Hello,

We sell small home-care products online and want to add a mobile disinfection mist robot: a low machine that wanders through a flat by itself and blows a fine mist of water or dilute disinfectant upward. Our customers have small flats with hard floors, and don't want to set up an app or a map. When it meets a wall or a chair leg it has to find its own way on. We plan 50,000 a year.

It must pass under sofas and cabinets, so no more than 60 mm high, and no more than 255 mm across to suit our carton. Please keep it under 700 g empty. It should hold at least 170 ml, mist at least 10 ml an hour and travel at 0.15 m/s or more.

Our warehouse is set up for products with a single 3.7 V lithium cell, so please stay with that. Draw 2.8 W at most with everything on, and run for 1.6 hours on a charge. It charges from a 5 V USB micro-B lead, and the largest plug grips are 10.6 x 8.5 mm.

People will lean on it while getting up: allow for 100 N on the middle of the top, and 30 N from a thumb on any control.

Returns are what hurt us. Mist products come back because they leak, or because something has clogged. Customers must be able to drain it and change whatever clogs without tools. Spills while filling must not reach the drive. The packed robot has to survive a 0.8 m drop in its carton, since couriers are not gentle.

We need it at 12 euros ex works, packed. Processes and suppliers are up to you.

Regards,
Product manager, home care

**Design reasoning**

**What 2.8 W and 60 mm leave room for**

At 3.7 V, 2.8 W is 0.76 A for everything. I give 0.45 A to the mist, 0.25 A to travel and 16 mA to each of three light strips. A submerged fogging transducer needs well over ten watts, so it is out. A pump and spray nozzle makes coarse drops and adds a second motor. A 16 mm vibrating mesh disc, fed by a wick, fits the budget.

1.6 hours at 2.8 W asks for 4.5 Wh. A 1,200 mAh pouch, 6 mm thick, would give 4.4 Wh, which is 95 minutes of the 96 when new and less with age. I take the 10 mm one, with 1,800 mAh or 6.7 Wh. It still lies flat on the floor of the body, 6 mm under the pins of the main board.

The hard load is the hand. With the drive axle 14 mm behind the middle and two support wheels 62 mm ahead of it, 100 N puts 100 x 62 / 76 = 82 N on the drive. With the robot's own weight I design for 90 N.

**A flat tank, because of the mesh**

A deep tank, say 35 mm high on 49 cm², would hold 170 ml and leave floor free. But the liquid would either stand above the mesh and weep through it, or have to climb 35 mm of wick as the tank empties. I spread the tank round the drive instead: about 188 cm² by 10.6 mm, less ribs and fittings, is some 190 ml. The full level lies 0.5 mm under the mesh, and the wick is only 11 mm long. Two baffles slow the surge.

Overfilling would flood the mesh, so the filler's neck dips to the full level. Once liquid reaches its foot, the air under the lid is trapped and only the neck fills, up to a visible step.

**One motor that finds its own way out**

Two driven wheels with bump sensors would steer better, but need a second motor, a second reducer and the sensing. At 12 euros I choose one motor and a swivelling carrier.

Both wheels are pressed on one axle, 27.3 mm apart, under a free vertical swivel. The right wheel has a soft tyre and the left one is bare acetal. On a free floor the rigid axle holds its heading and the body trails behind it, nozzle last. When the robot is blocked, the bare wheel slips, the tyre rolls round the swivel axis and the carrier turns until a way is free. If the left wheel turned freely on the axle, the off-centre tyre would turn the carrier all the time. With two tyres, both would resist the turn. No wire crosses the swivel.

The motor is a bought 130-size can at 7,500 rpm. Three stages of 12:38 teeth and a 12:26 crown gear give 68.8:1. The 30 mm wheels then turn at 109 rpm, which is 0.17 m/s.

- At the spindle the motor gives 0.6 mN m x 31.8 x 0.75 = 14 mN m running, and 54 stalled.
- Rolling needs about 8 N x 0.05 x 15 mm = 6 mN m at the axle, where about 30 are available before crown-gear losses.
- Turning the carrier with a full tank needs an estimated 11 mN m at the spindle. That is close to the running torque, but far below stall.

**Carrying a hand on a small swivel**

The body hangs from the gear case by four screws. The case bears through a sleeve and a steel thrust washer on the carrier, and the carrier on the axle. Each wheel takes 45 N, at most 5.4 mm outside the middle of the carrier's wall. In the 4 mm axle that is 45 x 5.4 / 6.28 = 39 MPa, which is light work for stainless steel that yields at about 200, even if a shoulder doubles it. The carrier is acetal, so that steel runs in it with grease and no bought bearings.

**Keeping liquid where it belongs**

The tank is an ABS tray and lid, ultrasonically welded all round. A screwed lid would need a long gasket and many screws, and leaks are the costly returns. The weld can be leak-tested before anything else is built on it.

Three openings remain:

- The filler has a silicone cap and a sponge gasket between tank and dome.
- The disc sits in a silicone ring, clamped on a narrow bead by a screwed cup.
- The wick holder is a polypropylene bayonet plug in the underside with an O-ring squeezed by 20 %. A 25 degree turn by hand releases it, to change the wick or drain the tank.

A small spring presses the wick on the mesh with 0.3 N. The only vent is a pinhole in the cap. A wall round the drive opening, up to the gear case, keeps spills out, and eight holes drain the deck.

**A dome without wires**

The dome is one white ABS moulding with 3 mm walls; its three scallops are styling. It carries the light strips, the button and its ring, but no electrics. The boards stand on posts of the base, so all leads are plugged in open view before the dome goes on. Cell, motor, charging, disc and lights have different plugs, and those of cell and charger fit no other socket. The motor, disc and light leads run over the deck and the tank lid in moulded forks.

**Tools that pay at 50,000 a year**

Nearly every rigid plastic piece is injection moulded. This asks for draft, cored posts in place of solid ones, and gates on hidden faces or sunk where a neighbour runs past. Base, dome, tank and gear case are ABS. The two double gears and the crown gear are acetal; the two pinions and the spindle gear are nylon. The stepped spindle and axle are turned from stainless steel, and gaskets are die cut. Motor, cell, disc, wick, pins, connectors and screws are bought.

**Building and opening it**

The drive is built as a unit and screwed into the base. Support wheels, welded tank, charging board, cell, light boards and main board follow, all from above. The leads are plugged in, the cell last. The dome closes with six screws from below; wick holder and cap come last. For repair, the same six screws open the robot. The tank can only be changed whole.

**Check against the brief**

- Height 54 mm of 60, diameter 230 mm of 255: met.
- Empty mass: about 615 g, estimated; to be weighed.
- Liquid: about 190 ml against 170, met.
- Mist: 12 to 30 ml an hour expected; to be tested, as is any disinfecting claim.
- Speed: 0.17 m/s at 3.7 V on hard floor, met. Speed falls with the cell's voltage, to 0.15 m/s at about 3.4 V, where the controller ends the run; the end of a charge is to be tested.
- Single 3.7 V cell: met. 2.8 W: not shown yet. In steady running at 3.7 V the budget of 0.748 A makes 2.77 W, which leaves 0.03 W for the controller, so the draw has to be measured and limited there too. Left alone, the same 0.76 A would make 3.2 W at the 4.2 V of a full cell, and 1.3 A would make 4.8 W while the motor is stalled. So the controller pulses motor and mist to stay within 2.8 W in both cases. At a stall it pauses the mist: less 0.2 W for the strips, 2.6 W is left for a motor that would take 3.0 W. Whether the carrier still turns is to be tested.
- Running time: 6.66 Wh / 2.8 W is 143 minutes against 96 on a new cell. With a fifth lost to age, and a tenth left in it at 3.4 V, where the controller ends the run to keep the speed, 6.66 x 0.8 x 0.9 = 4.8 Wh gives 103 minutes. Less the tenth alone, a new cell gives 128: met. The aged one is only 7 % over, and both shares are estimates, to be tested; a shortfall needs a larger cell.
- USB micro-B: to be tested with real leads. The notch in the rim is open downward, but the largest grip passes only about 0.2 mm under the dome's rim. Tolerances can use that up, so the socket must sit lower or the rim be notched.
- 100 N on top: the axle is safe by calculation; the rest of the load path, from dome to wheels, is to be tested.
- 30 N on the button: to be tested on the switch. A firm press also rocks the body about 3 degrees onto its tail rim.
- Finding its way: to be tested among real furniture.
- Draining and changing the wick without tools: met. The mesh can clog too, and changing it means opening the dome: missed there. Cup and disc must come out by hand through the dome, on contacts that then go dead; their sealing and cost have to be worked out.
- Leaks: open. Weld and seals have to be tested on a full robot, also tilted: one degree toward the nozzle already brings the liquid up to the mesh. If it weeps, it needs a lower full level, for which about 20 ml are to spare, and a cover for carrying.
- Spills kept from the drive: to be tested. The wall guards the carrier, but the motor stands outside it, only 1.6 mm above the deck, and relies on the drains. The nozzle well has no drain, so water poured into it stays on the disc; it needs an outlet.
- Carton drop: to be tested. The cell is taped into a ribbed pocket and the motor is trapped under the gear case.
- 12 euros: not costed; parts, tools, assembly and packing have to be added up before release. The single motor, plain moulded bearings and missing bump sensors serve it; the thicker cell takes some of that back.

The robot can't sense stairs, so the instructions say to close them off. Left open, they would still let it fall on someone: missed. Floor sensors round the base's rim must stop the motor at an edge; their cost, their share of the 2.8 W, and how it gets away again, have to be worked out. The instructions also rule out chlorine bleach, which can pit the 304 wick spring. The buyer has yet to say whether the dilute disinfectant may be bleach; if so, spring and mesh disc need another metal. Which other disinfectants the ABS tank bears is to be tested.

The model that follows has no floor sensors, hand-changed disc, outlet for the nozzle well or added room for the USB plug yet, and all four hold up its release. The power limit and the stop at 3.4 V are controller work, due before the first sale.

design.py (build123d, millimetres) builds the pieces and their assembly, and ends with product, the parts list, where each made piece names the folder of its shop programs. Its other words: bodies: what moves as one, the first standing still; joins: how the copies of a body hold; joints: a tree, each at 0 in the pose drawn; after: joints that move first; holds_by: the pair that keeps a setting, or hand, or load; lifted: off the floor for this move; couples: gears, screws, belts and cables; followers: pushed along until they touch; rolls: how it runs on the floor; cables: drawn only; order: each copy with the way it comes from, and how far; show: about six seconds of the product at work; comes_out: pulls right out; along: threaded on before the wire is fixed; pushed: stays until it is moved on; carries: the load of its use; yearly: how many are made in a year; spec: the ratings, loads, sizes and flows of such a product; turn: leaves its place by turning; drives: what moves each axis; tools: tool points with their payload. Part 1 of 2:

FILE: design.py
"""Roaming disinfection mist robot: one motor in a swivelling drive, a flat tank, and a mesh atomiser on a wick."""

import functools
import math
from collections import namedtuple

from build123d import *


# ---- Body
RADIUS = 115
SEAM = 14.5  # where the white dome meets the black base
TOP = 51.2  # crown of the dome
SHOULDER, FULLNESS = 20.5, 2.36  # the crown is a superellipse that springs from this height
RIM_DRAFT = 0.15
BASE_TOP_R, BASE_FOOT_R, BASE_ROUND = 114.2, 112.6, 2.5
CLEARANCE = 5  # floor to underside
WALL, RIB = 3, 1.5
DECK = CLEARANCE + WALL
LIP_R, LIP_T, LIP_H = RADIUS - WALL - 0.25, 1.4, 1.8  # locates the dome
DRAFT = 0.6
GATE_WELL_D, GATE_WELL_DEEP = 2.4, 0.6  # a gate on a face that runs past its neighbour is sunk, so that its vestige stays under that face

# ---- Scallops. Distance of the bell from the middle, its sweep, half width and skew; run of its wall for each mm of drop, blend at
# the wall's foot; then the floor: height at the rim, slope there, and how much it flattens inward
SIDE_SCALLOP = (77.5, 12, 58, 4.3, 0.7, 3, 20.3, 0.7, 0.0043)
NOSE_SCALLOP = (41, 43, 78, 0, 1.0, 4, 20, 0.44, 0.0012)
SIDE_ANGLE, SCALLOP_ROUND = -120, 3
SIDE_STEP = ((100, -50), (102.5, -20), (102.6, 5), (101.2, 28), (97, 48), (88, 68), (83.5, 76))  # a fine step crosses each scallop
NOSE_STEP = ((95.6, 20.5), (95.6, 36), (94.8, 52), (93.2, 62))
STEP_HIGH, STEP_WIDE = 0.35, 0.8

# ---- Filler
CAP_X, CAP_Z, CAP_TILT, CAP_T = 63, 47.1, 22, 3  # middle of the cap's top face, its slope and thickness
CAP_OUTLINE = ((15.8, 0), (14.6, 10), (10.5, 16.8), (3, 19), (-7.5, 18), (-15.3, 12), (-19, 0))  # one half: down the slope, across
CAP_EDGE = ((-1, 0), (-0.2, 0.5), (0.3, 1.5), (0.6, CAP_T))  # outward, down
CAP_TAB_U, CAP_TAB_D = -20, 6.5
CAP_ARROW = ((3.5, 0), (9.5, -3.5), (9.5, 3.5))
NAIL_U, NAIL_W, NAIL_H = 13.5, 12, 1.3  # notch under its front edge, for a fingernail
VENT_X, VENT_D, VENT_SKIN = 54.5, 0.6, 0.8  # the tank's only vent, high in the cap; so fine a hole holds back 48 mm of liquid
SEAT_LEDGE, SEAT_FLARE, SEAT_DEPTH, SEAT_BLEND = 2.2, 9, 11, 4
FILL_X, FILL_D, COLLAR_Z = 61, 22, 30  # bore under the cap, and the lower end of its collar
PLUG_END, BEAD_Z, BEAD_D = 32.5, 35.5, 22.9  # the bead is squeezed by 18 % of the plug's wall
GASKET_T, GASKET_D, GASKET_SQUEEZE = 4, 30.2, 1.3  # sponge, squeezed 25 to 40 % over the mouldings' tolerances, with about 10 N
NECK_SEAT = COLLAR_Z - GASKET_T + GASKET_SQUEEZE

# ---- Nozzle and mist head
NOZZLE_X, NOZZLE_Z, NOZZLE_TILT = 95.3, 29.7, 22  # middle of the boss's top face, and its slope
NOZZLE_D, NOZZLE_T, NOZZLE_BLEND = 34.5, 2.2, 1
WELL_D, WELL_FOOT_D, WELL_T = 20.6, 19.4, 1.4
WELL_GASKET_D, WELL_GASKET_T, WELL_GASKET_SQUEEZE = 25.6, 2, 0.65  # sponge; it shuts the well off from the inside
DISC_X, DISC_Z, DISC_TURN = 94.2, 20.5, 45  # underside of the mesh plate; how far its leads are turned from straight back
DISC_D, PIEZO_BORE, DIMPLE_D = 16, 8, 4  # 16 mm mesh atomiser
DISC_RING_D, DISC_RING_BORE, DISC_RING_T = 20, 12, 3  # its silicone ring
DISC_TAB_R, DISC_TAB_W, DISC_LEAD_Z, DISC_LEAD_PITCH = 11.5, 3, 21.2, 1.1  # the solder joints are potted in a tab of the ring
DISC_SEAT, CUP_FOOT = 19.3, 21.8  # the ring is squeezed between these
SEAT_BEAD_D, SEAT_BEAD_W, SEAT_BEAD_H = 16.2, 1.4, 0.4  # so narrow a bead seals with about 40 N, which puts under 10 MPa on the cup's ears
CUP_MOUTH, CUP_THROAT, CUP_LAND = 18.6, 15, 0.5
CUP_D, CUP_EAR_W, CUP_EAR_T, CUP_SCREW_Y = 21.6, 9, 2.2, 14.2
CUP_SCREWS = ((DISC_X, CUP_SCREW_Y), (DISC_X, -CUP_SCREW_Y))  # in line with the ring's middle, so that the cup presses evenly

# ---- Wick holder: a bayonet plug in the underside, turned and drawn by hand to change the wick or drain the tank
WICK_D, WICK_FOOT, HOLDER_BORE, HOLDER_D, HOLDER_TOP, HOLDER_SLOT_W = 8, 9.6, 8.3, 11.2, 18.6, 2.2
HOLDER_FLOOR, HOLDER_FLANGE_D, WING_R, WING_W, LUG_R, LUG_W, HOLDER_TURN = 6.3, 17, 18.4, 5.6, 21.5, 3, -25
HATCH_R, HATCH_FRONT = 19, 107  # finger room in the base
O_RING_BORE, O_RING_CORD, O_RING_SEAT, GLAND_D, GLAND_FOOT, GLAND_TOP = 11, 1.5, 6.8, 13.6, 6.4, 8.7  # squeezed by 20 %
SPRING_WIRE, SPRING_D, SPRING_FITTED, SPRING_FREE, SPRING_COILS = 0.3, 7.4, WICK_FOOT - HOLDER_FLOOR, 6.3, 2  # 0.3 N

# ---- Tank
TANK_R, TANK_NOSE_R, TANK_WALL, TANK_RIM = 105.5, 101.5, 1.6, 20.6
TANK_BACKS = (-45, -80)  # right and left of the drive
LID_TOP = TANK_RIM + TANK_WALL
FILL_LEVEL, MARK_D, MARK_T = 20, 17, 1  # 190 ml, under the mesh: the filler's neck dips to this level and ends in a step, the mark to fill to
BAY_FRONT, BAY_SIDES, BAY_R = 10.2, (-32.2, 51.7), 29  # room for the drive
NOTCHES, BULGE_R = ((50, 50.5), (38.4, 85.5)), 13.5  # room for the support wheels and the light boards' posts; wall round the mist head
TANK_LIFT = 0.1  # the tank hangs by its lid's ears, clear of the deck, whatever the weld takes
TANK_PINS, TANK_PIN_D, TANK_PIN_FOOT = ((30, 0), (0, -75)), 3.6, 6.2  # they locate it in the deck
WELD_W, WELD_H, WELD_FLANK = 0.8, 0.4, 35  # energy director, drawn whole; the weld takes 0.3 of it, by which the tray rises
TRAY_RIM, TANK_FLOOR = TANK_RIM - WELD_H, 9.4
BAFFLES, BAFFLE_T, BAFFLE_GAP = (((24, 53), 62), ((24, -53), 62)), 1.3, 0.2  # middle, length; they stop short of the lid, clear of the weld's travel
PROPS, PROP_L = [(FILL_X + side * (GASKET_D / 2 + 0.6), 0) for side in (1, -1)], 12  # welded under the filler's neck
TANK_SCREWS = {(73, 54.5): -90, (73, -54.5): 90, (-49, 47.7): 90, (-49, -48): 0}  # place: the way from its ear to the tank
LID_CLIPS = {"disc": ((-10, -39), (62, -24)), "right light": ((-10, -57),), "left light": ((-10, 58),)}

# ---- Light strips and button
STRIP_ANGLES = (-60, 60, 180)
STRIP_R, STRIP_W, STRIP_HALF, STRIP_PROUD = 103, 6.6, 13.2, 0.3  # half: degrees to the middle of each round end
STRIP_FLANGE, STRIP_FLANGE_T, GLUE_GAP = 1.6, 1.3, 0.08  # strips and ring are bonded all round by their flanges, which seals their windows
BUTTON_X, RING_L, RING_W, RING_T = -50.5, 47, 24, 1.5
PAD_L, PAD_W, PAD_DEEP = 32, 14, 0.35  # finger pad in the button
RING_FOOT, RING_STEP, RING_SKIRT_W = 38, 41, 26.6  # the skirt is wider, for the button's flange
STEM_D, MEMBRANE_T, MEMBRANE_HOLE = 3, 1, 2  # the membrane shuts the ring from below and grips the stem
BUTTON_FREE, BUTTON_FLANGE_T = 0.5, 1.2  # the button rests on the switch with this much room under the ring, so no tolerance can hold it pressed
BUTTON_FLANGE_W, BUTTON_NOTCH_L = RING_SKIRT_W - 2 * (RING_T + 0.3), 4  # the button's gate lies in a notch of its flange
PLAY = 0.15  # a side, between mouldings

# ---- Boards
BOARD_Z, MAIN_T, SMALL_T = 26.4, 1.6, 1.2  # main and light boards stand on posts of the base, so that the dome carries no wire
MAIN_FRONT, MAIN_BACK, MAIN_W = -43, -85, 64
MAIN_SCREWS = ((-47, 24), (-47, -24), (-96.5, 9), (-96.5, -9))
MAIN_PORTS = {"motor": ("Motor", -65, 1), "disc": ("Disc", -55, -1), "left light": ("Light", -55, 1), "right light": ("Light", -65, -1), "charge": ("Charge", -77, -1), "cell": ("Cell", -77, 1)}  # kind, x, side
LIGHT_ANGLES = STRIP_ANGLES[:2]  # the rear strip is lit from the main board
LIGHT_IN, LIGHT_OUT, LIGHT_HALF = 86, 106, 20
LIGHT_SCREWS, LIGHT_PORT = ((99, 8), (99, -8)), (90.5, 0)
SOCKET_ANGLE, SOCKET_Z, SOCKET_IN, SOCKET_OUT, SOCKET_W = -128.5, 11.4, 88, 110.9, 24
SOCKET_SCREWS, SOCKET_PORT, USB_X = ((103, 8.3), (103, -8.3)), (95.6, 0), 108.2
USB_W, USB_H, USB_BACK, USB_MOUTH = 7.5, 2.6, -1.6, 3.4  # USB micro-B receptacle
USB_PLUG_ROOM = 12.8  # open downward: the largest grip of a USB micro-B plug, 10.6 x 8.5, passes under the dome's rim
Connector = namedtuple("Connector", "poles pitch width height back mouth drill")
CONNECTORS = {  # side entry; each circuit has its own kind, and the plugs of cell and charger fit no other socket
    "Cell": Connector(3, 2, 7.9, 4.8, -1.35, 6.25, 0.75),  # JST PH
    "Motor": Connector(2, 2, 5.9, 4.8, -1.35, 6.25, 0.75),  # JST PH
    "Charge": Connector(2, 2.5, 7.4, 6.1, -3.9, 7.6, 1),  # JST XH
    "Disc": Connector(2, 1.25, 4.25, 3.5, -1.05, 4.45, 0.5),  # Molex PicoBlade
    "Light": Connector(3, 1.25, 5.5, 3.5, -1.05, 4.45, 0.5),  # Molex PicoBlade
}
PLUG_GRIP = 2.15
SWITCH_W, SWITCH_H, SWITCH_BODY_H, SWITCH_BUTTON_D, SWITCH_TRAVEL = 6, 5, 3.5, 3.5, 0.25
CELL_AT, CELL_L, CELL_W, CELL_T = (-72, 0), 51.5, 34, 10
TAPE_L, TAPE_W, TAPE_T, TAPE_ROUND = 40, 26, 1, 3

# ---- Screws
SCREW_D, HEAD_D, HEAD_H = 2.6, 4.9, 2.16
PILOT, PILOT_DEPTH, CLEAR_D, BOSS_D = 2.1, 7.5, 2.9, 5.8
TOWER_R, TOWER_D, TOWER_BORE, TOWER_ROOF = 104, 9.2, 6, 1.8
TOWERS = {35.5: 15.5, 82: 21, 157: 21}  # angle to each side: height at which dome and base meet
TOWER_CORE = 11.7  # depth to which the dome's bosses are cored

# ---- Deck
DRAINS = ((-100, 0), (-88, 52), (-88, -52), (-47, 0), (-58, -37), (2, 35), (73, 75), (73, -75))  # all clear of the tank
BASE_RIB_X, BASE_RIB_Y, BASE_RIB_L, BASE_RIB_H, DECK_CLIP = -67, 44, 26, 6, (-43, 37)

# ---- Drive
DRIVE_X, WHEEL_D, WHEEL_W, WHEEL_Y = -14, 30, 7, 13.8
AXLE_Z, IDLE_Y, IDLE_HUB_L = WHEEL_D / 2, 13.5, 8.2  # both wheels are pressed on the axle; the left one has no tyre, and slips idly when the robot is blocked
RIM_D, RIM_RIB_D, RIM_RIB_W, RIM_KEYS, RIM_KEY_D, HUB_D, TREADS = 24, 25.6, 1.6, 6, 1.4, 5, 30
SHAFT_D, SHAFT_LEAD, PRESS_FIT, RUN_FIT = 2, 0.2, 0.06, 0.12
PRESS_BORE, RUN_BORE = SHAFT_D - PRESS_FIT, SHAFT_D + RUN_FIT
AXLE_D, AXLE_HUB_D, SPINDLE_D = 4, 7.4, 3
AXLE_BORE, SPINDLE_BORE = AXLE_D + RUN_FIT, SPINDLE_D + RUN_FIT
AXLE_END, CROWN_SEAT_D, AXLE_BODY_D, CROWN_SHOULDER = 17.5, 4.4, 5.6, 0.5  # the crown gear passes over the wheel's knurl and stops at the axle's body
AXLE_SHOULDER, CROWN_BACK = 7.45, -7.35  # between the carrier's walls the axle floats 0.06 toward the pinion and 0.15 away
MODULE, SMALL_TEETH, LARGE_TEETH, CROWN_TEETH, SHIFT, BACKLASH, CROWN_BACKLASH = 0.5, 12, 38, 26, 0.3, 0.1, 0.2
CENTRES = MODULE * (SMALL_TEETH + LARGE_TEETH) / 2
STAGE, CROWN_RATIO = LARGE_TEETH / SMALL_TEETH, CROWN_TEETH / SMALL_TEETH  # 68.8 : 1 in all
PINION_L, CLUSTER_PINION_L, GEAR_T = 4, 3, 2
CROWN_RADII, CROWN_ROOT, CROWN_TIP, CROWN_T = (6.3, 6.8, 7.3, 7.9), 3.95, 2.7, 1.6
CROWN_WELL_L, CROWN_WELL_W = 12.5, 4
SPINDLE_FOOT, SPINDLE_TOP, SPINDLE_GEAR_Z, SPINDLE_HUB_L = 19.4, 43.8, 34.7, 4.4
CLUSTER_Z, PIN_FOOT = (34.3, 36.8), (31.6, 32.7)  # second gear, first gear
PIN_L, PIN_BORE = 12, 2.05
MOTOR_Y, MOTOR_Z = 3 * CENTRES, 34.6
HOOD_Z = MOTOR_Z + 0.3  # the motor stands on the base, with end play under the gear case
MOTOR_D, MOTOR_FLATS, MOTOR_L, MOTOR_BOSS_D, MOTOR_BOSS_H, MOTOR_SHAFT_L = 20.1, 15.1, 25, 6.1, 1.6, 7.5  # 130 can
MOTOR_TAB_X, MOTOR_TAB_Z, MOTOR_TAB_L = 4.5, 12.6, 3  # its terminals stand out sideways, well above the deck
MOTOR_PINION_Z = MOTOR_Z + MOTOR_SHAFT_L - PINION_L  # pressed flush with the shaft's end
PIT_R, CASE_Z, CASE_T, CASE_R, CASE_TOP = 25.9, 31.6, 1.5, 12.1, 42.8  # the pit is the base's opening for the carrier
CASE_SCREWS = ((19, -27), (-19, -27), (16, 45.5), (-16, 45.5))
COVER_SCREWS = ((14.2, 31), (-14.2, 31), (0, -14.2))
GUSSET_H, GUSSET_APART = 8, 6.9
CARRIER_L, CARRIER_W, CARRIER_FOOT, CARRIER_TOP, CARRIER_T, CARRIER_SCREW_X = 21.8, 18.4, 8.8, 25.2, 1.6, 13.4
NECK_D, NECK_TOP, SLEEVE_D, SHIM_D, SHIM_T, TURNTABLE_R = 7.9, 34.5, 13, 14, 0.5, 24.9
SUPPORT_X, SUPPORT_Y, SUPPORT_D, SUPPORT_W, SUPPORT_PIN_L = 62, 65, 16, 6, 12
SUPPORT_BOX_TOP, SUPPORT_SCREW_Y, SUPPORT_HUB_L = 17, 10.4, SUPPORT_W + 0.6
CLUSTER_GATE, CROWN_GATE, SUPPORT_GATE = (3.5, 0), ((AXLE_HUB_D + CROWN_SEAT_D) / 4, 0), (HUB_D / 2 - 0.6, 0)
EAR_T = 2.5  # the wheel covers and the gear case's ears, by which the body hangs on its wheels

CAP_PLANE = Plane((CAP_X, 0, CAP_Z)).rotated((0, CAP_TILT, 0))
NOZZLE_PLANE = Plane((NOZZLE_X, 0, NOZZLE_Z)).rotated((0, NOZZLE_TILT, 0))
CUP_PLANE = NOZZLE_PLANE.offset(WELL_GASKET_SQUEEZE - WELL_GASKET_T - WELL_T)
UP, DOWN = (Align.CENTER, Align.CENTER, Align.MIN), (Align.CENTER, Align.CENTER, Align.MAX)
CUT = Mode.SUBTRACT


# ================================================================ Features that many pieces share
def turned(place, angle):
    point = Vector(place).rotate(Axis.Z, angle)
    return point.X, point.Y


def level(z):
    return Plane.XY.offset(z)


def post(place, z0, z1, d, mode=Mode.ADD, draft=DRAFT):
    """A drafted round boss or hole: d across at z0, narrowing toward z1."""
    high = abs(z1 - z0)
    add(Solid.make_cone(d / 2, d / 2 - high * math.tan(math.radians(draft)), high, Plane((*place, z0), z_dir=(0, 0, z1 - z0))), mode=mode)


def sink(sketch, end, draft=DRAFT, mode=Mode.ADD):
    """Extrudes a level sketch down to the height end, narrowing by the draft."""
    for face in sketch.faces():
        top = face.center().Z
        add(Solid.extrude_taper(face, (0, 0, top - end), draft).mirror(level(top)), mode=mode)


def pin_hole(place, mouth, end, d=PILOT, lead=0.3):
    """A straight hole with a lead-in at its mouth."""
    plane = Plane((*place, mouth), z_dir=(0, 0, end - mouth))
    add(Solid.make_cylinder(d / 2, abs(end - mouth), plane) + Solid.make_cone(d / 2 + lead, d / 2, lead, plane), mode=CUT)


def deep_pilot(place, mouth, end):
    """A screw's pilot hole that also cores out a tall boss, and so has draft."""
    plane, deep = Plane((*place, mouth), z_dir=(0, 0, end - mouth)), abs(end - mouth)
    r = PILOT / 2 + 0.03
    return Solid.make_cone(r, r - deep * math.tan(math.radians(DRAFT)), deep, plane) + Solid.make_cone(r + 0.3, r - 0.1, 0.4, plane)


def screw_holes(places, z0, z1):
    for place in places:
        pin_hole(place, z1, z0, CLEAR_D, 0.2)


def tall_post(place, top):
    """A screw post on the deck, cored from below."""
    post(place, DECK, top, BOSS_D + 0.8)
    pin_hole(place, top, top - PILOT_DEPTH)
    post(place, CLEARANCE, top - PILOT_DEPTH - RIB, 3.4, CUT)


def gate_well(place, face):
    """A well for a pin gate, in the end face at this height of a piece that lies about z = 0."""
    post(place, face, face - math.copysign(GATE_WELL_DEEP, face), GATE_WELL_D, CUT, 10)


def lead_forks(places, z, gap):
    """Each grips a pair of wires that runs along x."""
    with Locations([(*place, z) for place in places]):
        with GridLocations(1, gap + 1.2, 1, 2):
            Box(4, 1.2, 2.8, align=UP)


def light_screw_places():
    return [turned(place, angle) for angle in LIGHT_ANGLES for place in LIGHT_SCREWS]


def tower_places():
    return [(turned((TOWER_R, 0), side * angle), z) for angle, z in TOWERS.items() for side in (1, -1)]


def on_drive(place):
    return DRIVE_X + place[0], place[1]


# ================================================================ Dome
def crown(r, wall=0.0):
    """Height of the dome at radius r; with wall, of a surface that far inside it."""
    return SHOULDER + (TOP - wall - SHOULDER) * max(1 - (r / (RADIUS - RIM_DRAFT - wall)) ** FULLNESS, 0) ** (1 / FULLNESS)


@functools.cache
def crown_body(wall=0.0):
    rim = RADIUS - RIM_DRAFT - wall
    radii = [rim * math.sin(math.radians(a)) ** (2 / FULLNESS) for a in range(0, 91, 6)]
    with BuildPart() as body:
        with BuildSketch(Plane.XZ.rotated((0, 0, 160))):
            with BuildLine():
                Spline(*[(r, crown(r, wall)) for r in radii], tangents=[(1, 0), (RIM_DRAFT, SEAM - SHOULDER)])
                Polyline((rim, SHOULDER), (rim + RIM_DRAFT, SEAM), (0, SEAM), (0, TOP - wall))
            make_face()
        revolve()
    return body.part


def scallop_edge(scallop, v):
    start, sweep, half, skew = scallop[:4]
    return start + sweep * (1 - math.cos(math.pi * v / half)) / 2 - skew * v * abs(v) / half**2


def scallop_height(scallop, u, v, wall=0.0):
    """Height of a scallop's wall and floor, u out along its middle and v across."""
    _, sweep, half, _, run, blend, rim, slope, flatten = scallop
    edge = scallop_edge(scallop, v)
    reach, inward = math.hypot(edge, v), RADIUS - math.hypot(u, v)
    run, blend = (size * (1 - (v / 110) ** 2) for size in (run, blend))  # steeper and crisper toward the tips
    lean = math.hypot(1, sweep * math.pi / half * math.sin(math.pi * v / half) / 2)
    ramp = crown(min(reach, 112)) - 1.5 * max(reach - 112, 0) - (u - edge) / run / lean - wall * math.hypot(1, 1 / run)
    floor = rim + inward * (slope - flatten * inward) - wall * math.hypot(1, slope - 2 * flatten * inward)
    return (ramp + floor + math.hypot(ramp - floor, blend)) / 2


def scallop_tool(scallop, wall):
    """What a scallop takes away, lofted through sections across it."""
    rows = []
    for v in range(-96, 97, 6):
        edge = scallop_edge(scallop, v)
        stations = [*(edge + d - 2 * wall for d in range(-8, 15, 2)), *(edge + 14 - 2 * wall + (111 - edge) * k / 6 for k in range(1, 7))]
        rows.append([Vector(u, v, scallop_height(scallop, u, v, wall)) for u in stations])
    guide = rows[len(rows) // 3]
    run = [sum((b - a).length for a, b in zip(guide, guide[1 : k + 1])) for k in range(len(guide))]
    sections = []
    for row in rows:
        over = [row[-1], Vector(row[-1].X, row[0].Y, 90), Vector(row[0].X, row[0].Y, 90), row[0]]
        sections.append(Wire([Edge.make_spline(row, parameters=run), *(Edge.make_line(a, b) for a, b in zip(over, over[1:]))]))
    return Solid.make_loft(sections)


def scallop_tools(wall=0.0):
    side = scallop_tool(SIDE_SCALLOP, wall).rotate(Axis.Z, SIDE_ANGLE)
    return [scallop_tool(NOSE_SCALLOP, wall), side, side.mirror(Plane.XZ)]


def step_tool(scallop, line):
    """A slim wedge along a scallop's floor."""
    path, sections = Edge.make_spline([Vector(p) for p in line]), []
    for k in range(13):
        u, v, _ = path @ (k / 12)
        corners = ((0, -STEP_HIGH), (2 * STEP_WIDE, STEP_HIGH), (-STEP_HIGH / 2, 2 * STEP_HIGH))
        sections.append(Wire.make_polygon([(u + du, v, scallop_height(scallop, u + du, v) + dz) for du, dz in corners]))
    return Solid.make_loft(sections)


def cap_outline(grow, down):
    half = [Vector(u * (1 + grow / 17), v * (1 + grow / 19), -down) for u, v in CAP_OUTLINE]
    points = [CAP_PLANE.from_local_coords(p) for p in half + [Vector(p.X, -p.Y, p.Z) for p in half[-2:0:-1]]]
    return Wire([Edge.make_spline(points, periodic=True, parameters=list(range(len(points) + 1)))])


def cap_seat(wall=0.0):
    return Solid.make_loft([cap_outline(SEAT_LEDGE - 0.6 * wall, CAP_T + wall), cap_outline(SEAT_FLARE - 1.2 * wall, CAP_T + SEAT_DEPTH)], ruled=True)


def strip_outline(grow=0.0, half=STRIP_HALF):
    return SlotArc(Edge.make_circle(STRIP_R, start_angle=-half, end_angle=half), STRIP_W + 2 * grow)


@functools.cache
def dome_outside():
    """The dome as a solid skin, with the two wells that open upward."""
    with BuildPart() as skin:
        add(crown_body())
        for tool in scallop_tools():
            add(tool, mode=CUT)
        fillet([e for face in skin.faces().filter_by(GeomType.BSPLINE) for e in face.edges()], SCALLOP_ROUND)
        before, seat = skin.part, cap_seat()
        add(seat)
        fillet(new_edges(before, seat, combined=skin.part), SEAT_BLEND)
        with BuildPart(mode=Mode.PRIVATE) as boss:
            with Locations(NOZZLE_PLANE):
                Cone(NOZZLE_D / 2 + 3.2, NOZZLE_D / 2 + 0.5, 4.5, align=DOWN)
            fillet(boss.edges().filter_by(GeomType.CIRCLE).sort_by(Axis.Z)[-1], 1)
        before = skin.part
        add(boss.part)
        fillet(new_edges(before, boss.part, combined=skin.part), NOZZLE_BLEND)
        nose, side = step_tool(NOSE_SCALLOP, NOSE_STEP), step_tool(SIDE_SCALLOP, SIDE_STEP).rotate(Axis.Z, SIDE_ANGLE)
        add([nose, nose.mirror(Plane.XZ), side, side.mirror(Plane.XZ)], mode=CUT)
        with Locations(NOZZLE_PLANE):
            Cone((WELL_D - 1.1 * (WELL_D - WELL_FOOT_D)) / 2, WELL_D / 2, 1.1 * WELL_T, align=DOWN, mode=CUT)
        post((FILL_X, 0), TOP, COLLAR_Z - 0.2, FILL_D + 0.3, CUT)
    return skin.part


@functools.cache
def dome_room():
    """The room under the dome, with its windows, and with the places of its bosses left standing."""
    with BuildPart() as room:
        add(crown_body(WALL))
        for tool in scallop_tools(WALL):
            add(tool, mode=CUT)
        add(cap_seat(WALL))
        with Locations(NOZZLE_PLANE.offset(-NOZZLE_T)):
            Cone(NOZZLE_D / 2 + 1, NOZZLE_D / 2 - 1.2, 3.5, align=DOWN)
        with Locations(NOZZLE_PLANE.offset(-WELL_T)):  # seat of the well's gasket
            Cone(WELL_GASKET_D / 2 + 0.9, WELL_GASKET_D / 2 + 0.2, 1, align=DOWN)
        with BuildSketch(level(BOARD_Z)):  # windows for the light strips
            for angle in STRIP_ANGLES:
                with Locations(Rot(0, 0, angle)):
                    strip_outline(PLAY + 0.1)
        extrude(amount=15, taper=DRAFT)
        with BuildSketch(level(RING_FOOT)):  # window for the button
            with Locations((BUTTON_X, 0)):
                SlotOverall(RING_L + 2 * PLAY + 0.2, RING_W + 2 * PLAY + 0.2)
        extrude(amount=15, taper=DRAFT)
        post((FILL_X, 0), COLLAR_Z, TOP, FILL_D + 4.4, CUT, -DRAFT)  # collar of the filler
        add([Solid.make_cone(BOSS_D / 2 - 0.2, BOSS_D / 2 + 0.07, 25, Plane((*place, foot))) for place, foot in tower_places()], mode=CUT)
        add([deep_pilot(place, foot, foot + TOWER_CORE) for place, foot in tower_places()])
    return room.part


def make_dome():
    with BuildPart() as dome:
        add(dome_outside())
        add(dome_room(), mode=CUT)
    return dome.part


def make_light_strip():
    under = WALL + GLUE_GAP
    with BuildPart() as strip:
        with BuildSketch(level(BOARD_Z)):
            strip_outline(0.1)
        extrude(amount=15, taper=DRAFT)
        add(crown_body(-STRIP_PROUD), mode=Mode.INTERSECT)
        with BuildSketch(level(BOARD_Z)):
            strip_outline(STRIP_FLANGE)
        add(extrude(amount=15, mode=Mode.PRIVATE) & crown_body(under))
        add(crown_body(under + STRIP_FLANGE_T), mode=CUT)
        with BuildSketch(level(BOARD_Z)):  # cored over the LEDs
            strip_outline(-1.2, STRIP_HALF - 1.5)
        add(extrude(amount=15, taper=DRAFT, mode=Mode.PRIVATE) & crown_body(1.8), mode=CUT)
    return strip.part


def button_outline(z, length, width):
    with BuildSketch(level(z), mode=Mode.PRIVATE) as outline:
        with Locations((BUTTON_X, 0)):
            SlotOverall(length, width)
    return outline.sketch


def ring_bore():
    with BuildPart() as bore:
        extrude(button_outline(RING_FOOT, RING_L - 2 * RING_T + 0.2, RING_W - 2 * RING_T + 0.2), 15, taper=DRAFT)
        extrude(button_outline(RING_FOOT, RING_L - 2 * RING_T + 0.5, RING_SKIRT_W - 2 * RING_T), RING_STEP - RING_FOOT, taper=DRAFT)
    return bore.part


def make_button_ring():
    under = WALL + GLUE_GAP
    with BuildPart() as ring:
        extrude(button_outline(RING_FOOT, RING_L + 0.2, RING_W + 0.2), 15, taper=DRAFT)
        add(crown_body(-0.1), mode=Mode.INTERSECT)
        flange = extrude(button_outline(RING_FOOT, RING_L + 2 * STRIP_FLANGE + 0.4, RING_SKIRT_W + 2), 15, mode=Mode.PRIVATE)
        add(flange & crown_body(under))
        add(crown_body(under + STRIP_FLANGE_T), mode=CUT)
        skirt = extrude(button_outline(RING_FOOT, RING_L + 0.2, RING_SKIRT_W), 15, taper=-DRAFT, mode=Mode.PRIVATE)
        add(skirt & crown_body(under + STRIP_FLANGE_T / 2))
        add(ring_bore(), mode=CUT)
    return ring.part


def make_button():
    length, width, foot = RING_L - 2 * (RING_T + PLAY), RING_W - 2 * (RING_T + PLAY), RING_STEP - BUTTON_FREE - BUTTON_FLANGE_T
    with BuildPart() as button:
        extrude(button_outline(foot + BUTTON_FLANGE_T, length, width), 15, taper=DRAFT)
        add(crown_body(-0.1), mode=Mode.INTERSECT)
        extrude(button_outline(foot, length + 0.2, BUTTON_FLANGE_W), BUTTON_FLANGE_T)  # flange, caught under the ring's step
        with Locations((BUTTON_X, BUTTON_FLANGE_W / 2, foot)):  # notch for the gate
            Box(BUTTON_NOTCH_L, 2 * GATE_WELL_DEEP, BUTTON_FLANGE_T, align=UP, mode=CUT)
        add(extrude(button_outline(foot, length - 2 * RIB, width - 2 * RIB), 15, taper=DRAFT, mode=Mode.PRIVATE) & crown_body(2), mode=CUT)
        add(extrude(button_outline(RING_FOOT, PAD_L, PAD_W), 15, mode=Mode.PRIVATE) - crown_body(PAD_DEEP - 0.1), mode=CUT)
        post((BUTTON_X, 0), crown(-BUTTON_X, 1.2), BOARD_Z + MAIN_T + SWITCH_H, STEM_D)  # stem on the switch
    return button.part


def make_button_membrane():
    with BuildPart() as membrane:
        with BuildSketch():
            SlotOverall(RING_L, RING_SKIRT_W)
            Circle(MEMBRANE_HOLE / 2, mode=CUT)
        extrude(amount=MEMBRANE_T)
    return membrane.part


def nail_notch():
    with BuildPart() as notch:
        with Locations(CAP_PLANE.offset(-CAP_T).location * Pos(NAIL_U, 0)):
            Box(5, NAIL_W, NAIL_H, align=(Align.MIN, Align.CENTER, Align.MIN))
    return notch.part


def cap_top(x):
    return CAP_Z + (CAP_X - x) * math.tan(math.radians(CAP_TILT))


def make_filler_cap():
    body_r, under = FILL_D / 2 - 0.35, CAP_PLANE.offset(-CAP_T + 0.5)
    with BuildPart() as cap:
        with BuildSketch(Plane.XZ):  # hollow plug with a sealing bead
            with BuildLine():
                Polyline((body_r, BEAD_Z + 1.4), (body_r, TOP), (body_r - 1.8, TOP), (body_r - 1.8, PLUG_END), (body_r - 0.5, PLUG_END), (body_r, BEAD_Z - 1.4))
                ThreePointArc((body_r, BEAD_Z - 1.4), (BEAD_D / 2, BEAD_Z), (body_r, BEAD_Z + 1.4))
            make_face()
        plug = revolve(mode=Mode.PRIVATE)
        add(plug.moved(Location((FILL_X, 0, 0))))
        split(bisect_by=under, keep=Keep.BOTTOM)
        add(Solid.make_loft([cap_outline(*edge) for edge in CAP_EDGE]))
        with BuildPart(mode=Mode.PRIVATE) as tab:  # to lift it by
            with Locations(CAP_PLANE.offset(-CAP_T).location * Pos(CAP_TAB_U, 0)):
                Cone(CAP_TAB_D / 2, CAP_TAB_D / 2 - 0.9, 1.6, align=UP)
        add(tab.part)
        with BuildSketch(CAP_PLANE):
            Polygon(*CAP_ARROW, align=None)
        extrude(amount=-0.3, mode=CUT)
        add(nail_notch(), mode=CUT)
        post((VENT_X, 0), cap_top(VENT_X) - 2 * CAP_T, cap_top(VENT_X) - VENT_SKIN, 1.8, CUT)
        post((VENT_X, 0), cap_top(VENT_X) - CAP_T, cap_top(VENT_X) + 1, VENT_D + 0.05, CUT)
    return cap.part


# ================================================================ Base
def make_base():
    lean = (BASE_TOP_R - BASE_FOOT_R) / (SEAM - CLEARANCE)
    motor, pit_out = on_drive((0, MOTOR_Y)), PIT_R + RIB + 0.2
    with BuildPart() as base:
        with BuildSketch(Plane.XZ.rotated((0, 0, 120))) as bowl:
            lip_in = LIP_R - LIP_T
            inner = lip_in - lean * (SEAM + LIP_H - DECK) / 2
            Polygon((0, CLEARANCE), (BASE_FOOT_R, CLEARANCE), (BASE_TOP_R, SEAM), (LIP_R, SEAM), (LIP_R - 0.05, SEAM + LIP_H - 0.4), (LIP_R - 0.4, SEAM + LIP_H),
                    (lip_in + 0.3, SEAM + LIP_H), (inner + 0.8, DECK), (0, DECK), align=None)
            fillet(bowl.vertices().group_by(Axis.Y)[1].sort_by(Axis.X)[-1], 1)
            fillet(bowl.vertices().group_by(Axis.Y)[0].sort_by(Axis.X)[-1], BASE_ROUND)
        revolve()

        # Pit for the carrier, cradle for the motor, and posts for the gear case
        post((DRIVE_X, 0), DECK, CASE_Z, 2 * pit_out)
        post((DRIVE_X, 0), CLEARANCE, CASE_Z, 2 * PIT_R, CUT)
        with BuildSketch(level(DECK)):
            with Locations(motor):
                Circle(MOTOR_BOSS_D / 2 + 1.6)
        extrude(amount=MOTOR_Z - MOTOR_L - DECK)
        pin_hole(motor, MOTOR_Z - MOTOR_L, DECK, MOTOR_BOSS_D + 0.2)
        with BuildSketch(level(DECK)):
            with Locations((DRIVE_X, MOTOR_Y + MOTOR_FLATS / 2 + 0.95)):
                Rectangle(5, 1.8)
        extrude(amount=11, taper=DRAFT)
        lead_forks([DECK_CLIP], DECK, 1.9)
        with BuildSketch(level(DECK)):  # ribs tie the nearer posts to the pit
            for x, y in CASE_SCREWS[:2]:
                with Locations(at((DRIVE_X, 0), 0, math.degrees(math.atan2(y, x))) * Pos(pit_out + 1, 0)):
                    Rectangle(3.6, RIB + 0.3)
        extrude(amount=CASE_Z - DECK, taper=DRAFT)
        for place in map(on_drive, CASE_SCREWS):
            tall_post(place, CASE_Z)

        # Posts for the main board and the light boards
        for place in (*MAIN_SCREWS, *light_screw_places()):
            tall_post(place, BOARD_Z)

        # Towers for the dome's screws, which go in from below
        for place, top in tower_places():
            post(place, DECK, top + 1.2, TOWER_D)
            pin_hole(place, top + 1.2, top, BOSS_D - 0.1, 0.4)
            post(place, CLEARANCE, top - TOWER_ROOF, TOWER_BORE, CUT)
            screw_holes([place], top, top - TOWER_ROOF)

        # Boxes for the support wheels
        for y in (SUPPORT_Y, -SUPPORT_Y):
            with BuildSketch(level(DECK)):
                with Locations((SUPPORT_X, y)):
                    Rectangle(SUPPORT_D + 5.2, SUPPORT_W + 4.6)
                    SlotCenterToCenter(2 * SUPPORT_SCREW_Y, BOSS_D, rotation=90)
            extrude(amount=SUPPORT_BOX_TOP - DECK, taper=DRAFT)
            mouth = Plane((SUPPORT_X, y, SUPPORT_BOX_TOP))
            with BuildSketch(mouth, mode=Mode.PRIVATE) as wheel_slot:
                Rectangle(SUPPORT_D + 2, SUPPORT_W + 1.4)
            sink(wheel_slot.sketch, CLEARANCE - 0.1, mode=CUT)
            with BuildSketch(mouth, mode=Mode.PRIVATE) as pin_slot:
                Rectangle(SHAFT_D + 0.25, SUPPORT_PIN_L + 0.5)
            sink(pin_slot.sketch, (SUPPORT_D - SHAFT_D) / 2 - 0.2, mode=CUT)
            for side in (1, -1):
                add(deep_pilot((SUPPORT_X, y + side * SUPPORT_SCREW_Y), SUPPORT_BOX_TOP, DECK), mode=CUT)

        # Posts and locating holes for the tank, hatch for the wick holder, and drains
        for place in TANK_SCREWS:
            post(place, DECK, TANK_RIM, BOSS_D)
            add(deep_pilot(place, TANK_RIM, DECK), mode=CUT)
        for place in TANK_PINS:
            pin_hole(place, DECK, CLEARANCE, TANK_PIN_D + 0.4, 0.5)
        add(wick_hatch(), mode=CUT)
        for place in DRAINS:
            pin_hole(place, DECK, CLEARANCE, 3)

        # Pocket for the cell, open toward its lead, and two ribs
        with BuildSketch(level(DECK)):
            with Locations(CELL_AT):
                Rectangle(CELL_W + 2 + 2 * RIB, CELL_L + 3 + 2 * RIB)
                Rectangle(CELL_W + 2, CELL_L + 3, mode=CUT)
            with Locations((CELL_AT[0], CELL_AT[1] + CELL_L / 2)):
                Rectangle(12, 10, mode=CUT)
            with Locations((BASE_RIB_X, BASE_RIB_Y), (BASE_RIB_X, -BASE_RIB_Y)):
                Rectangle(BASE_RIB_L, RIB)
        extrude(amount=BASE_RIB_H, taper=DRAFT)

        # Charging socket: posts for its board, and a stepped notch in the rim
        for place in SOCKET_SCREWS:
            post(turned(place, SOCKET_ANGLE), DECK, SOCKET_Z, BOSS_D)
            pin_hole(turned(place, SOCKET_ANGLE), SOCKET_Z, CLEARANCE)
        add(socket_notch(), mode=CUT)
    return base.part


def wick_hatch():
    """The holder's lugs enter by two slots and turn onto ledges, up to the end of their pockets."""
    reach, half = LUG_R + 0.5, LUG_W / 2
    with BuildPart() as hatch:
        with BuildSketch(level(CLEARANCE)):
            Circle(HATCH_R)
            with Locations((HATCH_FRONT - DISC_X, 0)):
                Rectangle(HATCH_R, 2 * HATCH_R, align=(Align.MIN, Align.CENTER), mode=CUT)
            Rectangle(LUG_W + 0.8, 2 * reach, rotation=HOLDER_TURN)
        extrude(amount=WALL)
        with BuildSketch(level(HOLDER_FLOOR - 0.1)):
            with PolarLocations(0, 2):
                Polygon((-half, 10), turned((half + 0.4, 10), HOLDER_TURN), turned((half + 0.4, reach), HOLDER_TURN), turned((0, reach + 0.5), HOLDER_TURN / 2), (-half, reach), align=None)
        extrude(amount=DECK - HOLDER_FLOOR + 0.1)
    return hatch.part.moved(Pos(DISC_X, 0))


def socket_notch():
    mouth = USB_X + USB_MOUTH
    with BuildPart() as notch:
        for x0, x1, width, sill in ((mouth - 0.1, RADIUS + 3, USB_PLUG_ROOM, CLEARANCE), (USB_X, RADIUS, USB_W + 0.8, SOCKET_Z - USB_H - 0.2), (USB_X, RADIUS, USB_PLUG_ROOM + 0.4, SOCKET_Z)):
            with BuildSketch(Plane(((x0 + x1) / 2, 0, SEAM + 3)), mode=Mode.PRIVATE) as step:
                Rectangle(x1 - x0, width + 0.3)
            sink(step.sketch, sill, 1)
    return notch.part.rotate(Axis.Z, SOCKET_ANGLE)


def plain_wheel(d, width, hub_d, hub_l, bore):
    """A tyreless wheel with a crowned tread."""
    r, half, hub = d / 2, width / 2, hub_l / 2
    with BuildPart() as wheel:
        with BuildSketch(Plane.XZ):
            with BuildLine():
                upper = [(bore / 2, hub - 0.3), (bore / 2 + 0.3, hub), (hub_d / 2 - 0.1, hub), (hub_d / 2, 0.8), (r - 1.9, 0.8), (r - 1.8, half), (r - 0.4, half)]
                Polyline(*[(x, -z) for x, z in reversed(upper)], *upper)
                ThreePointArc(upper[-1], (r, 0), (r - 0.4, -half))
            make_face()
        revolve()
    return wheel.part


def make_support_wheel():
    blank = plain_wheel(SUPPORT_D, SUPPORT_W, HUB_D, SUPPORT_HUB_L, RUN_BORE)
    with BuildPart() as wheel:
        add(blank)
        gate_well(SUPPORT_GATE, SUPPORT_HUB_L / 2)
    return wheel.part


def make_wheel_cover():
    with BuildPart() as cover:
        with BuildSketch():
            RectangleRounded(SUPPORT_D + 5, SUPPORT_W + 4.4, 1)
            SlotCenterToCenter(2 * SUPPORT_SCREW_Y, BOSS_D + 0.6, rotation=90)
        extrude(amount=EAR_T)
        with BuildSketch(mode=Mode.PRIVATE) as tongues:  # they bear on the pin
            with GridLocations(1, SUPPORT_PIN_L - 2.1, 1, 2):
                Rectangle(SHAFT_D, 2.2)
        sink(tongues.sketch, (SUPPORT_D + SHAFT_D) / 2 - SUPPORT_BOX_TOP, 1)
        screw_holes([(0, SUPPORT_SCREW_Y), (0, -SUPPORT_SCREW_Y)], 0, EAR_T)
    return cover.part


# ================================================================ Tank and mist head
@functools.cache
def tank_outline(inset=0.0):
    with BuildSketch() as plan:
        Circle(TANK_NOSE_R - inset)
        with BuildSketch():  # the sides reach further out, where the dome is higher
            Circle(TANK_R - inset)
            with Locations((NOTCHES[0][0], 0)):
                Rectangle(RADIUS, 2 * RADIUS, align=(Align.MIN, Align.CENTER), mode=CUT)
        with Locations((DISC_X, 0)):
            Circle(BULGE_R - inset)
        for back, align in zip(TANK_BACKS, (Align.MAX, Align.MIN)):
            with Locations((back + inset, 0)):
                Rectangle(RADIUS, RADIUS, align=(Align.MAX, align), mode=CUT)
        with Locations((BAY_FRONT + inset, sum(BAY_SIDES) / 2)):
            Rectangle(RADIUS, BAY_SIDES[1] - BAY_SIDES[0] + 2 * inset, align=(Align.MAX, Align.CENTER), mode=CUT)
        with Locations((DRIVE_X, 0)):
            Circle(BAY_R + inset, mode=CUT)
        for x, y in NOTCHES:
            for side, align in ((1, Align.MIN), (-1, Align.MAX)):
                with Locations((x - inset, side * (y - inset))):
                    Rectangle(RADIUS, RADIUS, align=(Align.MIN, align), mode=CUT)
        with Locations([place for place, _ in tower_places()[2:4]]):
            Circle(TOWER_D / 2 + 1.5 + inset, mode=CUT)
        fillet(plan.vertices(), 2)
    return plan.sketch


def tank_prism(inset, end, narrowing):
    """The tank's outline, drafted from the tray's rim up or down to the height end."""
    with BuildPart() as prism:
        extrude(level(TRAY_RIM) * tank_outline(inset), end - TRAY_RIM)
        draft(prism.faces().filter_by(Plane.XY, reverse=True), level(TRAY_RIM), narrowing if end > TRAY_RIM else -narrowing)
    return prism.part


def make_tank_tray():
    disc, under = (DISC_X, 0), DECK + TANK_LIFT
    with BuildPart() as tray:
        add(tank_prism(0, under, 1))
        add(tank_prism(TANK_WALL, TANK_FLOOR, 1), mode=CUT)
        fillet(tray.faces().filter_by(Plane.XY).sort_by(Axis.Z)[1].edges(), TANK_WALL / 2)
        post(disc, under, GLAND_FOOT, HOLDER_FLANGE_D, draft=2)  # gland for the wick holder's O-ring
        pin_hole(disc, GLAND_FOOT, GLAND_TOP, GLAND_D)
        pin_hole(disc, GLAND_TOP, TANK_FLOOR, HOLDER_D + 0.4, 0.2)
        for place in TANK_PINS:
            post(place, under, TANK_PIN_FOOT, TANK_PIN_D, draft=2)
        with BuildSketch(level(TANK_FLOOR)):
            for place, length in BAFFLES:
                with Locations(place):
                    Rectangle(BAFFLE_T, length)
        extrude(amount=TRAY_RIM - BAFFLE_GAP - TANK_FLOOR, taper=DRAFT)
        with BuildSketch(level(TANK_FLOOR)):
            with Locations(PROPS):
                Rectangle(BAFFLE_T, PROP_L)
        extrude(amount=TRAY_RIM - TANK_FLOOR, taper=DRAFT)

        # Energy director, all round the rim and on both props
        add(tank_prism((TANK_WALL - WELD_W) / 2, TANK_RIM, WELD_FLANK) - tank_prism((TANK_WALL + WELD_W) / 2, TANK_RIM, -WELD_FLANK))
        with BuildSketch(level(TRAY_RIM)):
            with Locations(PROPS):
                Rectangle(WELD_W, PROP_L - 0.5)
        extrude(amount=WELD_H, taper=WELD_FLANK)
    return tray.part


def make_tank_lid():
    disc, fill, seat = (DISC_X, 0), (FILL_X, 0), DISC_SEAT - SEAT_BEAD_H
    leads = at(disc, DISC_Z - 0.1, DISC_TURN)
    with BuildPart() as lid:
        with BuildSketch(level(TANK_RIM)):
            add(tank_outline())
            for place, angle in TANK_SCREWS.items():  # ears
                with Locations(Vector(place) + Vector(turned((3, 0), angle))):
                    SlotCenterToCenter(6, 7, rotation=angle)
        extrude(amount=TANK_WALL)
        with BuildSketch(level(TANK_RIM)):  # the tongue locates the lid and keeps the weld's flash from the liquid
            add(tank_outline(TANK_WALL + 0.1))
            add(tank_outline(TANK_WALL + 1.2), mode=CUT)
            with Locations(disc):
                Circle(BULGE_R + 6, mode=CUT)
        extrude(amount=-1.5)
        split(bisect_by=Plane((DISC_X + BULGE_R, 0, LID_TOP - 0.6)).rotated((0, NOZZLE_TILT, 0)), keep=Keep.BOTTOM)  # the nose clears the dome
        screw_holes(TANK_SCREWS, TANK_RIM, LID_TOP)

        # Filler neck, with a rim that centres the gasket. Once the liquid reaches its foot, the air under the lid is trapped and only the neck fills
        post(fill, LID_TOP, NECK_SEAT + 1, GASKET_D + 2.9, draft=1)
        pin_hole(fill, NECK_SEAT + 1, NECK_SEAT, GASKET_D + 0.4, 0.2)
        post(fill, TANK_RIM, NECK_SEAT - TANK_WALL, GASKET_D - 0.4, CUT, 1)
        post(fill, NECK_SEAT - TANK_WALL, FILL_LEVEL, FILL_D + 2 * RIB, draft=1)
        post(fill, NECK_SEAT, FILL_LEVEL + MARK_T, FILL_D, CUT, 1)
        pin_hole(fill, FILL_LEVEL + MARK_T, FILL_LEVEL, MARK_D, 0.2)

        # Seat for the disc's ring, with a sealing bead, a trench for the leads and a guide for the wick holder
        with BuildSketch(level(TANK_RIM), mode=Mode.PRIVATE) as skirt:
            with Locations(disc):
                Circle(DISC_RING_D / 2 + 1.6)
                SlotCenterToCenter(2 * CUP_SCREW_Y, BOSS_D, rotation=90)
        sink(skirt.sketch, seat - TANK_WALL, 2)
        with Locations(leads * Pos(-DISC_RING_D / 2, 0, -RIB)):
            Box(8, DISC_TAB_W + 3.2, RIB + 0.2, align=(Align.MAX, Align.CENTER, Align.MIN))
        for place in CUP_SCREWS:
            post(place, seat - TANK_WALL, LID_TOP - PILOT_DEPTH - 1.2, BOSS_D - 0.5)
            pin_hole(place, LID_TOP, LID_TOP - PILOT_DEPTH)
        pin_hole(disc, LID_TOP, CUP_FOOT - 0.3, CUP_D + 0.3, 0.2)
        pin_hole(disc, CUP_FOOT - 0.3, seat, DISC_RING_D + 0.2, 0.2)
        with Locations(leads * Pos(1 - DISC_RING_D / 2, 0, 0)):
            Box(7.5, DISC_TAB_W + 0.3, 3, align=(Align.MAX, Align.CENTER, Align.MIN), mode=CUT)
        with BuildSketch(Plane((*disc, seat))):
            Circle((SEAT_BEAD_D + SEAT_BEAD_W) / 2)
            Circle((SEAT_BEAD_D - SEAT_BEAD_W) / 2, mode=CUT)
        extrude(amount=SEAT_BEAD_H)
        pin_hole(disc, seat - TANK_WALL, seat, HOLDER_D + 0.2, 0.6)

        lead_forks([place for places in LID_CLIPS.values() for place in places], LID_TOP, 1.5)
    return lid.part


def flat_ring(d, bore, thickness):
    with BuildPart() as ring:
        with BuildSketch():
            Circle(d / 2)
            Circle(bore / 2, mode=CUT)
        extrude(amount=thickness)
    return ring.part


def make_neck_gasket():
    return flat_ring(GASKET_D, FILL_D, GASKET_T)


def make_well_gasket():
    return flat_ring(WELL_GASKET_D, WELL_FOOT_D, WELL_GASKET_T)


def make_wick_holder():
    wing = HOLDER_FLANGE_D / 2 + 0.5
    with BuildPart() as holder:
        with BuildSketch(level(CLEARANCE)):  # flange and wings, whose edges a fingernail gets under
            Circle(HOLDER_FLANGE_D / 2)
            SlotOverall(2 * WING_R, WING_W, rotation=90)
        extrude(amount=HOLDER_FLOOR - CLEARANCE)
        with BuildSketch(level(HOLDER_FLOOR)):  # finger bars, which run out into the lugs
            with GridLocations(1, wing + LUG_R, 1, 2):
                RectangleRounded(LUG_W, LUG_R - wing, 0.6)
        extrude(amount=DECK - HOLDER_FLOOR)
        with Locations((0, 0, HOLDER_FLOOR)):  # seat of the O-ring, on a collar that keeps it past the gland's lead-in
            Cylinder(GLAND_D / 2 - PLAY, O_RING_SEAT - HOLDER_FLOOR, align=UP)
            Cylinder(HOLDER_D / 2, GLAND_TOP - HOLDER_FLOOR, align=UP)
        post((0, 0), GLAND_TOP, HOLDER_TOP, HOLDER_D)
        chamfer(holder.faces().sort_by(Axis.Z)[-1].edges(), 0.4)
        post((0, 0), HOLDER_TOP, HOLDER_FLOOR, HOLDER_BORE + 0.1, CUT)
        with BuildSketch(level(HOLDER_TOP), mode=Mode.PRIVATE) as slots:  # they let the liquid in
            with PolarLocations(HOLDER_D / 2, 4):
                Rectangle(3.6, HOLDER_SLOT_W)
        sink(slots.sketch, WICK_FOOT, 1, CUT)
    return holder.part


def make_o_ring():
    with BuildPart() as ring:
        Torus((O_RING_BORE + O_RING_CORD) / 2, O_RING_CORD / 2)
    return ring.part


def make_wick_spring():
    return flat_ring(SPRING_D, SPRING_D - 2 * SPRING_WIRE, SPRING_FITTED)


def make_wick():
    with BuildPart() as wick:
        Cylinder(WICK_D / 2, DISC_Z - WICK_FOOT, align=UP)
        chamfer(wick.edges().filter_by(GeomType.CIRCLE), 0.15)
    return wick.part


def make_mist_disc():
    with BuildPart() as disc:
        with BuildSketch(Plane.XZ):  # mesh plate with its perforated dimple, and the piezo ring on top
            with BuildLine():
                Polyline((0, 0.5), (0, 0), (DISC_D / 2, 0), (DISC_D / 2, 0.7), (PIEZO_BORE / 2, 0.7), (PIEZO_BORE / 2, 0.1), (DIMPLE_D / 2, 0.1))
                TangentArc((0, 0.5), (DIMPLE_D / 2, 0.1), tangent=(1, 0))
            make_face()
        revolve()
        with Locations((-DISC_TAB_R, 0, DISC_LEAD_Z - DISC_Z)):  # its two leads, from the solder joints to the end of the ring's tab
            with GridLocations(1, DISC_LEAD_PITCH, 1, 2):
                Box(DISC_TAB_R - DISC_D / 2 + 0.8, 0.5, 0.5, align=(Align.MIN, Align.CENTER, Align.CENTER))
    return disc.part

def make_disc_ring():
    disc = make_mist_disc()
    with BuildPart() as ring:
        with Locations((0, 0, (DISC_SEAT + CUP_FOOT) / 2 - DISC_Z)):
            Cylinder(DISC_RING_D / 2, DISC_RING_T)
            Cylinder(DISC_RING_BORE / 2, DISC_RING_T, mode=CUT)
        with Locations((-DISC_TAB_R, 0, 0)):
            Box(DISC_TAB_R - DISC_D / 2, DISC_TAB_W, CUP_FOOT - DISC_Z, align=(Align.MIN, Align.CENTER, Align.MIN))
        add(disc, mode=CUT)
    return ring.part


def make_nozzle_cup():
    disc = (DISC_X, 0)
    with BuildPart() as cup:
        post(disc, CUP_FOOT, NOZZLE_Z + 3, CUP_D)
        split(bisect_by=CUP_PLANE, keep=Keep.BOTTOM)
        with BuildSketch(level(LID_TOP)):  # ears, wide at the root
            with Locations(disc):
                SlotCenterToCenter(2 * CUP_SCREW_Y, BOSS_D, rotation=90)
                with PolarLocations(0, 2):
                    Polygon((-CUP_EAR_W / 2, CUP_THROAT / 2), (CUP_EAR_W / 2, CUP_THROAT / 2), (CUP_EAR_W / 2, CUP_D / 2), (BOSS_D / 2, CUP_SCREW_Y), (-BOSS_D / 2, CUP_SCREW_Y), (-CUP_EAR_W / 2, CUP_D / 2), align=None)
        extrude(amount=CUP_EAR_T)
        with BuildSketch(Plane((*disc, CUP_FOOT))):
            Circle(CUP_THROAT / 2)
        extrude(amount=CUP_LAND, mode=CUT)
        with BuildSketch(Plane((*disc, CUP_FOOT + CUP_LAND))):  # the funnel carries on the dome's well
            Circle(CUP_THROAT / 2 + 0.3)
        with BuildSketch(CUP_PLANE):
            Circle(CUP_MOUTH / 2)
        loft(mode=CUT)
        screw_holes(CUP_SCREWS, LID_TOP, LID_TOP + CUP_EAR_T)
    return cup.part


# ================================================================ Drive
def involute(angle):
    return math.tan(angle) - angle


def half_tooth(teeth, shift, r, backlash):
    """Half the angle that a 20 degree involute tooth fills at radius r."""
    pressure, pitch_r = math.radians(20), MODULE * teeth / 2
    thick = MODULE * (math.pi / 2 + 2 * shift * math.tan(pressure)) - backlash
    return thick / (2 * pitch_r) + involute(pressure) - involute(math.acos(min(pitch_r * math.cos(pressure) / r, 1)))


@functools.cache
def gear_outline(teeth):
    """A wheel has a tooth on the y axis, a pinion a gap."""
    shift, start = (SHIFT, math.pi / teeth) if teeth == SMALL_TEETH else (-SHIFT, math.pi / 2)
    tip, root = (MODULE * (teeth / 2 + shift + height) for height in (1, -1.25))
    radii = [root + (tip - root) * share for share in (0, 0.15, 0.3, 0.5, 0.75, 1)]
    flanks = []
    for k in range(teeth):
        for side, order in ((-1, radii), (1, radii[::-1])):
            angles = [start + 2 * math.pi * k / teeth + side * half_tooth(teeth, shift, r, BACKLASH / 2) for r in order]
            flanks.append([(r * math.cos(a), r * math.sin(a)) for r, a in zip(order, angles)])
    with BuildSketch() as outline:
        with BuildLine():
            for flank, following in zip(flanks, flanks[1:] + flanks[:1]):
                Spline(*flank)
                RadiusArc(flank[-1], following[0], -math.hypot(*flank[-1]))
        make_face()
    return outline.sketch


def make_pinion():
    with BuildPart() as pinion:
        extrude(gear_outline(SMALL_TEETH), PINION_L, dir=(0, 0, 1))
        pin_hole((0, 0), 0, PINION_L, PRESS_BORE)
    return pinion.part


def make_cluster_gear():
    with BuildPart() as gear:
        extrude(gear_outline(SMALL_TEETH), CLUSTER_PINION_L, dir=(0, 0, 1))
        extrude(gear_outline(LARGE_TEETH).moved(Pos(0, 0, CLUSTER_PINION_L)), GEAR_T, dir=(0, 0, 1))
        pin_hole((0, 0), 0, CLUSTER_PINION_L + GEAR_T, RUN_BORE)
        gate_well(CLUSTER_GATE, CLUSTER_PINION_L + GEAR_T)
    return gear.part


def make_spindle_gear():
    with BuildPart() as gear:
        extrude(gear_outline(LARGE_TEETH), GEAR_T, dir=(0, 0, 1))
        post((0, 0), GEAR_T, SPINDLE_HUB_L, 4.6, draft=1)
        pin_hole((0, 0), 0, SPINDLE_HUB_L, PRESS_BORE)
    return gear.part


def crown_tooth():
    """A face-gear tooth on +y. At each radius it is the rack that rolls on the pinion, whose axis lies at z = 0."""
    sections = []
    for r in CROWN_RADII:
        rolling = r / CROWN_RATIO
        slope = math.tan(math.acos(MODULE * SMALL_TEETH / 2 * math.cos(math.radians(20)) / rolling))
        half = rolling * (math.pi / SMALL_TEETH - half_tooth(SMALL_TEETH, SHIFT, rolling, 0)) - CROWN_BACKLASH / 2
        tip = max(CROWN_TIP, rolling - (half - 0.1) / slope)
        corners = [(side * (half + (depth - rolling) * slope), r, -depth) for side, depth in ((-1, CROWN_ROOT), (1, CROWN_ROOT), (1, tip), (-1, tip))]
        sections.append(Wire.make_polygon(corners))
    return Solid.make_loft(sections, ruled=True)


def make_crown_gear():
    with BuildPart() as gear:
        post((0, 0), -CROWN_ROOT, -CROWN_ROOT - CROWN_T, 2 * CROWN_RADII[-1] + 0.6, draft=1)
        post((0, 0), -CROWN_ROOT - CROWN_T, CROWN_BACK, AXLE_HUB_D, draft=1)
        post((0, 0), -CROWN_ROOT, CROWN_SHOULDER, AXLE_HUB_D, draft=1)
        with PolarLocations(0, CROWN_TEETH):
            add(crown_tooth())
        pin_hole((0, 0), CROWN_SHOULDER, CROWN_BACK, CROWN_SEAT_D - PRESS_FIT, 0.2)
        gate_well(CROWN_GATE, CROWN_BACK)
    return gear.part


def shaft_profile(start, steps):
    """Half the section of a stepped shaft with chamfered ends. steps: each diameter, and the place where it ends."""
    starts = [start, *(end for _, end in steps)]
    side = [(d / 2, z) for (d, end), begin in zip(steps, starts) for z in (begin, end)]
    (first, _), (last, end) = side[0], side[-1]
    return [(0, start), (first - SHAFT_LEAD, start), (first, start + SHAFT_LEAD), *side[1:-1], (last, end - SHAFT_LEAD), (last - SHAFT_LEAD, end), (0, end)]


def shaft(start, steps):
    with BuildPart() as rod:
        with BuildSketch(Plane.XZ):
            Polygon(*shaft_profile(start, steps), align=None)
        revolve()
    return rod.part


AXLE_STEPS = (-AXLE_END, ((AXLE_D, CROWN_BACK + 0.5), (CROWN_SEAT_D, CROWN_SHOULDER), (AXLE_BODY_D, AXLE_SHOULDER), (AXLE_D, AXLE_END)))
SPINDLE_STEPS = (SPINDLE_FOOT, ((SHAFT_D, SPINDLE_FOOT + PINION_L), (SPINDLE_D, SPINDLE_GEAR_Z), (SHAFT_D, SPINDLE_TOP)))  # each gear stops at a shoulder


def make_axle():
    return shaft(*AXLE_STEPS)


def make_spindle():
    return shaft(*SPINDLE_STEPS)
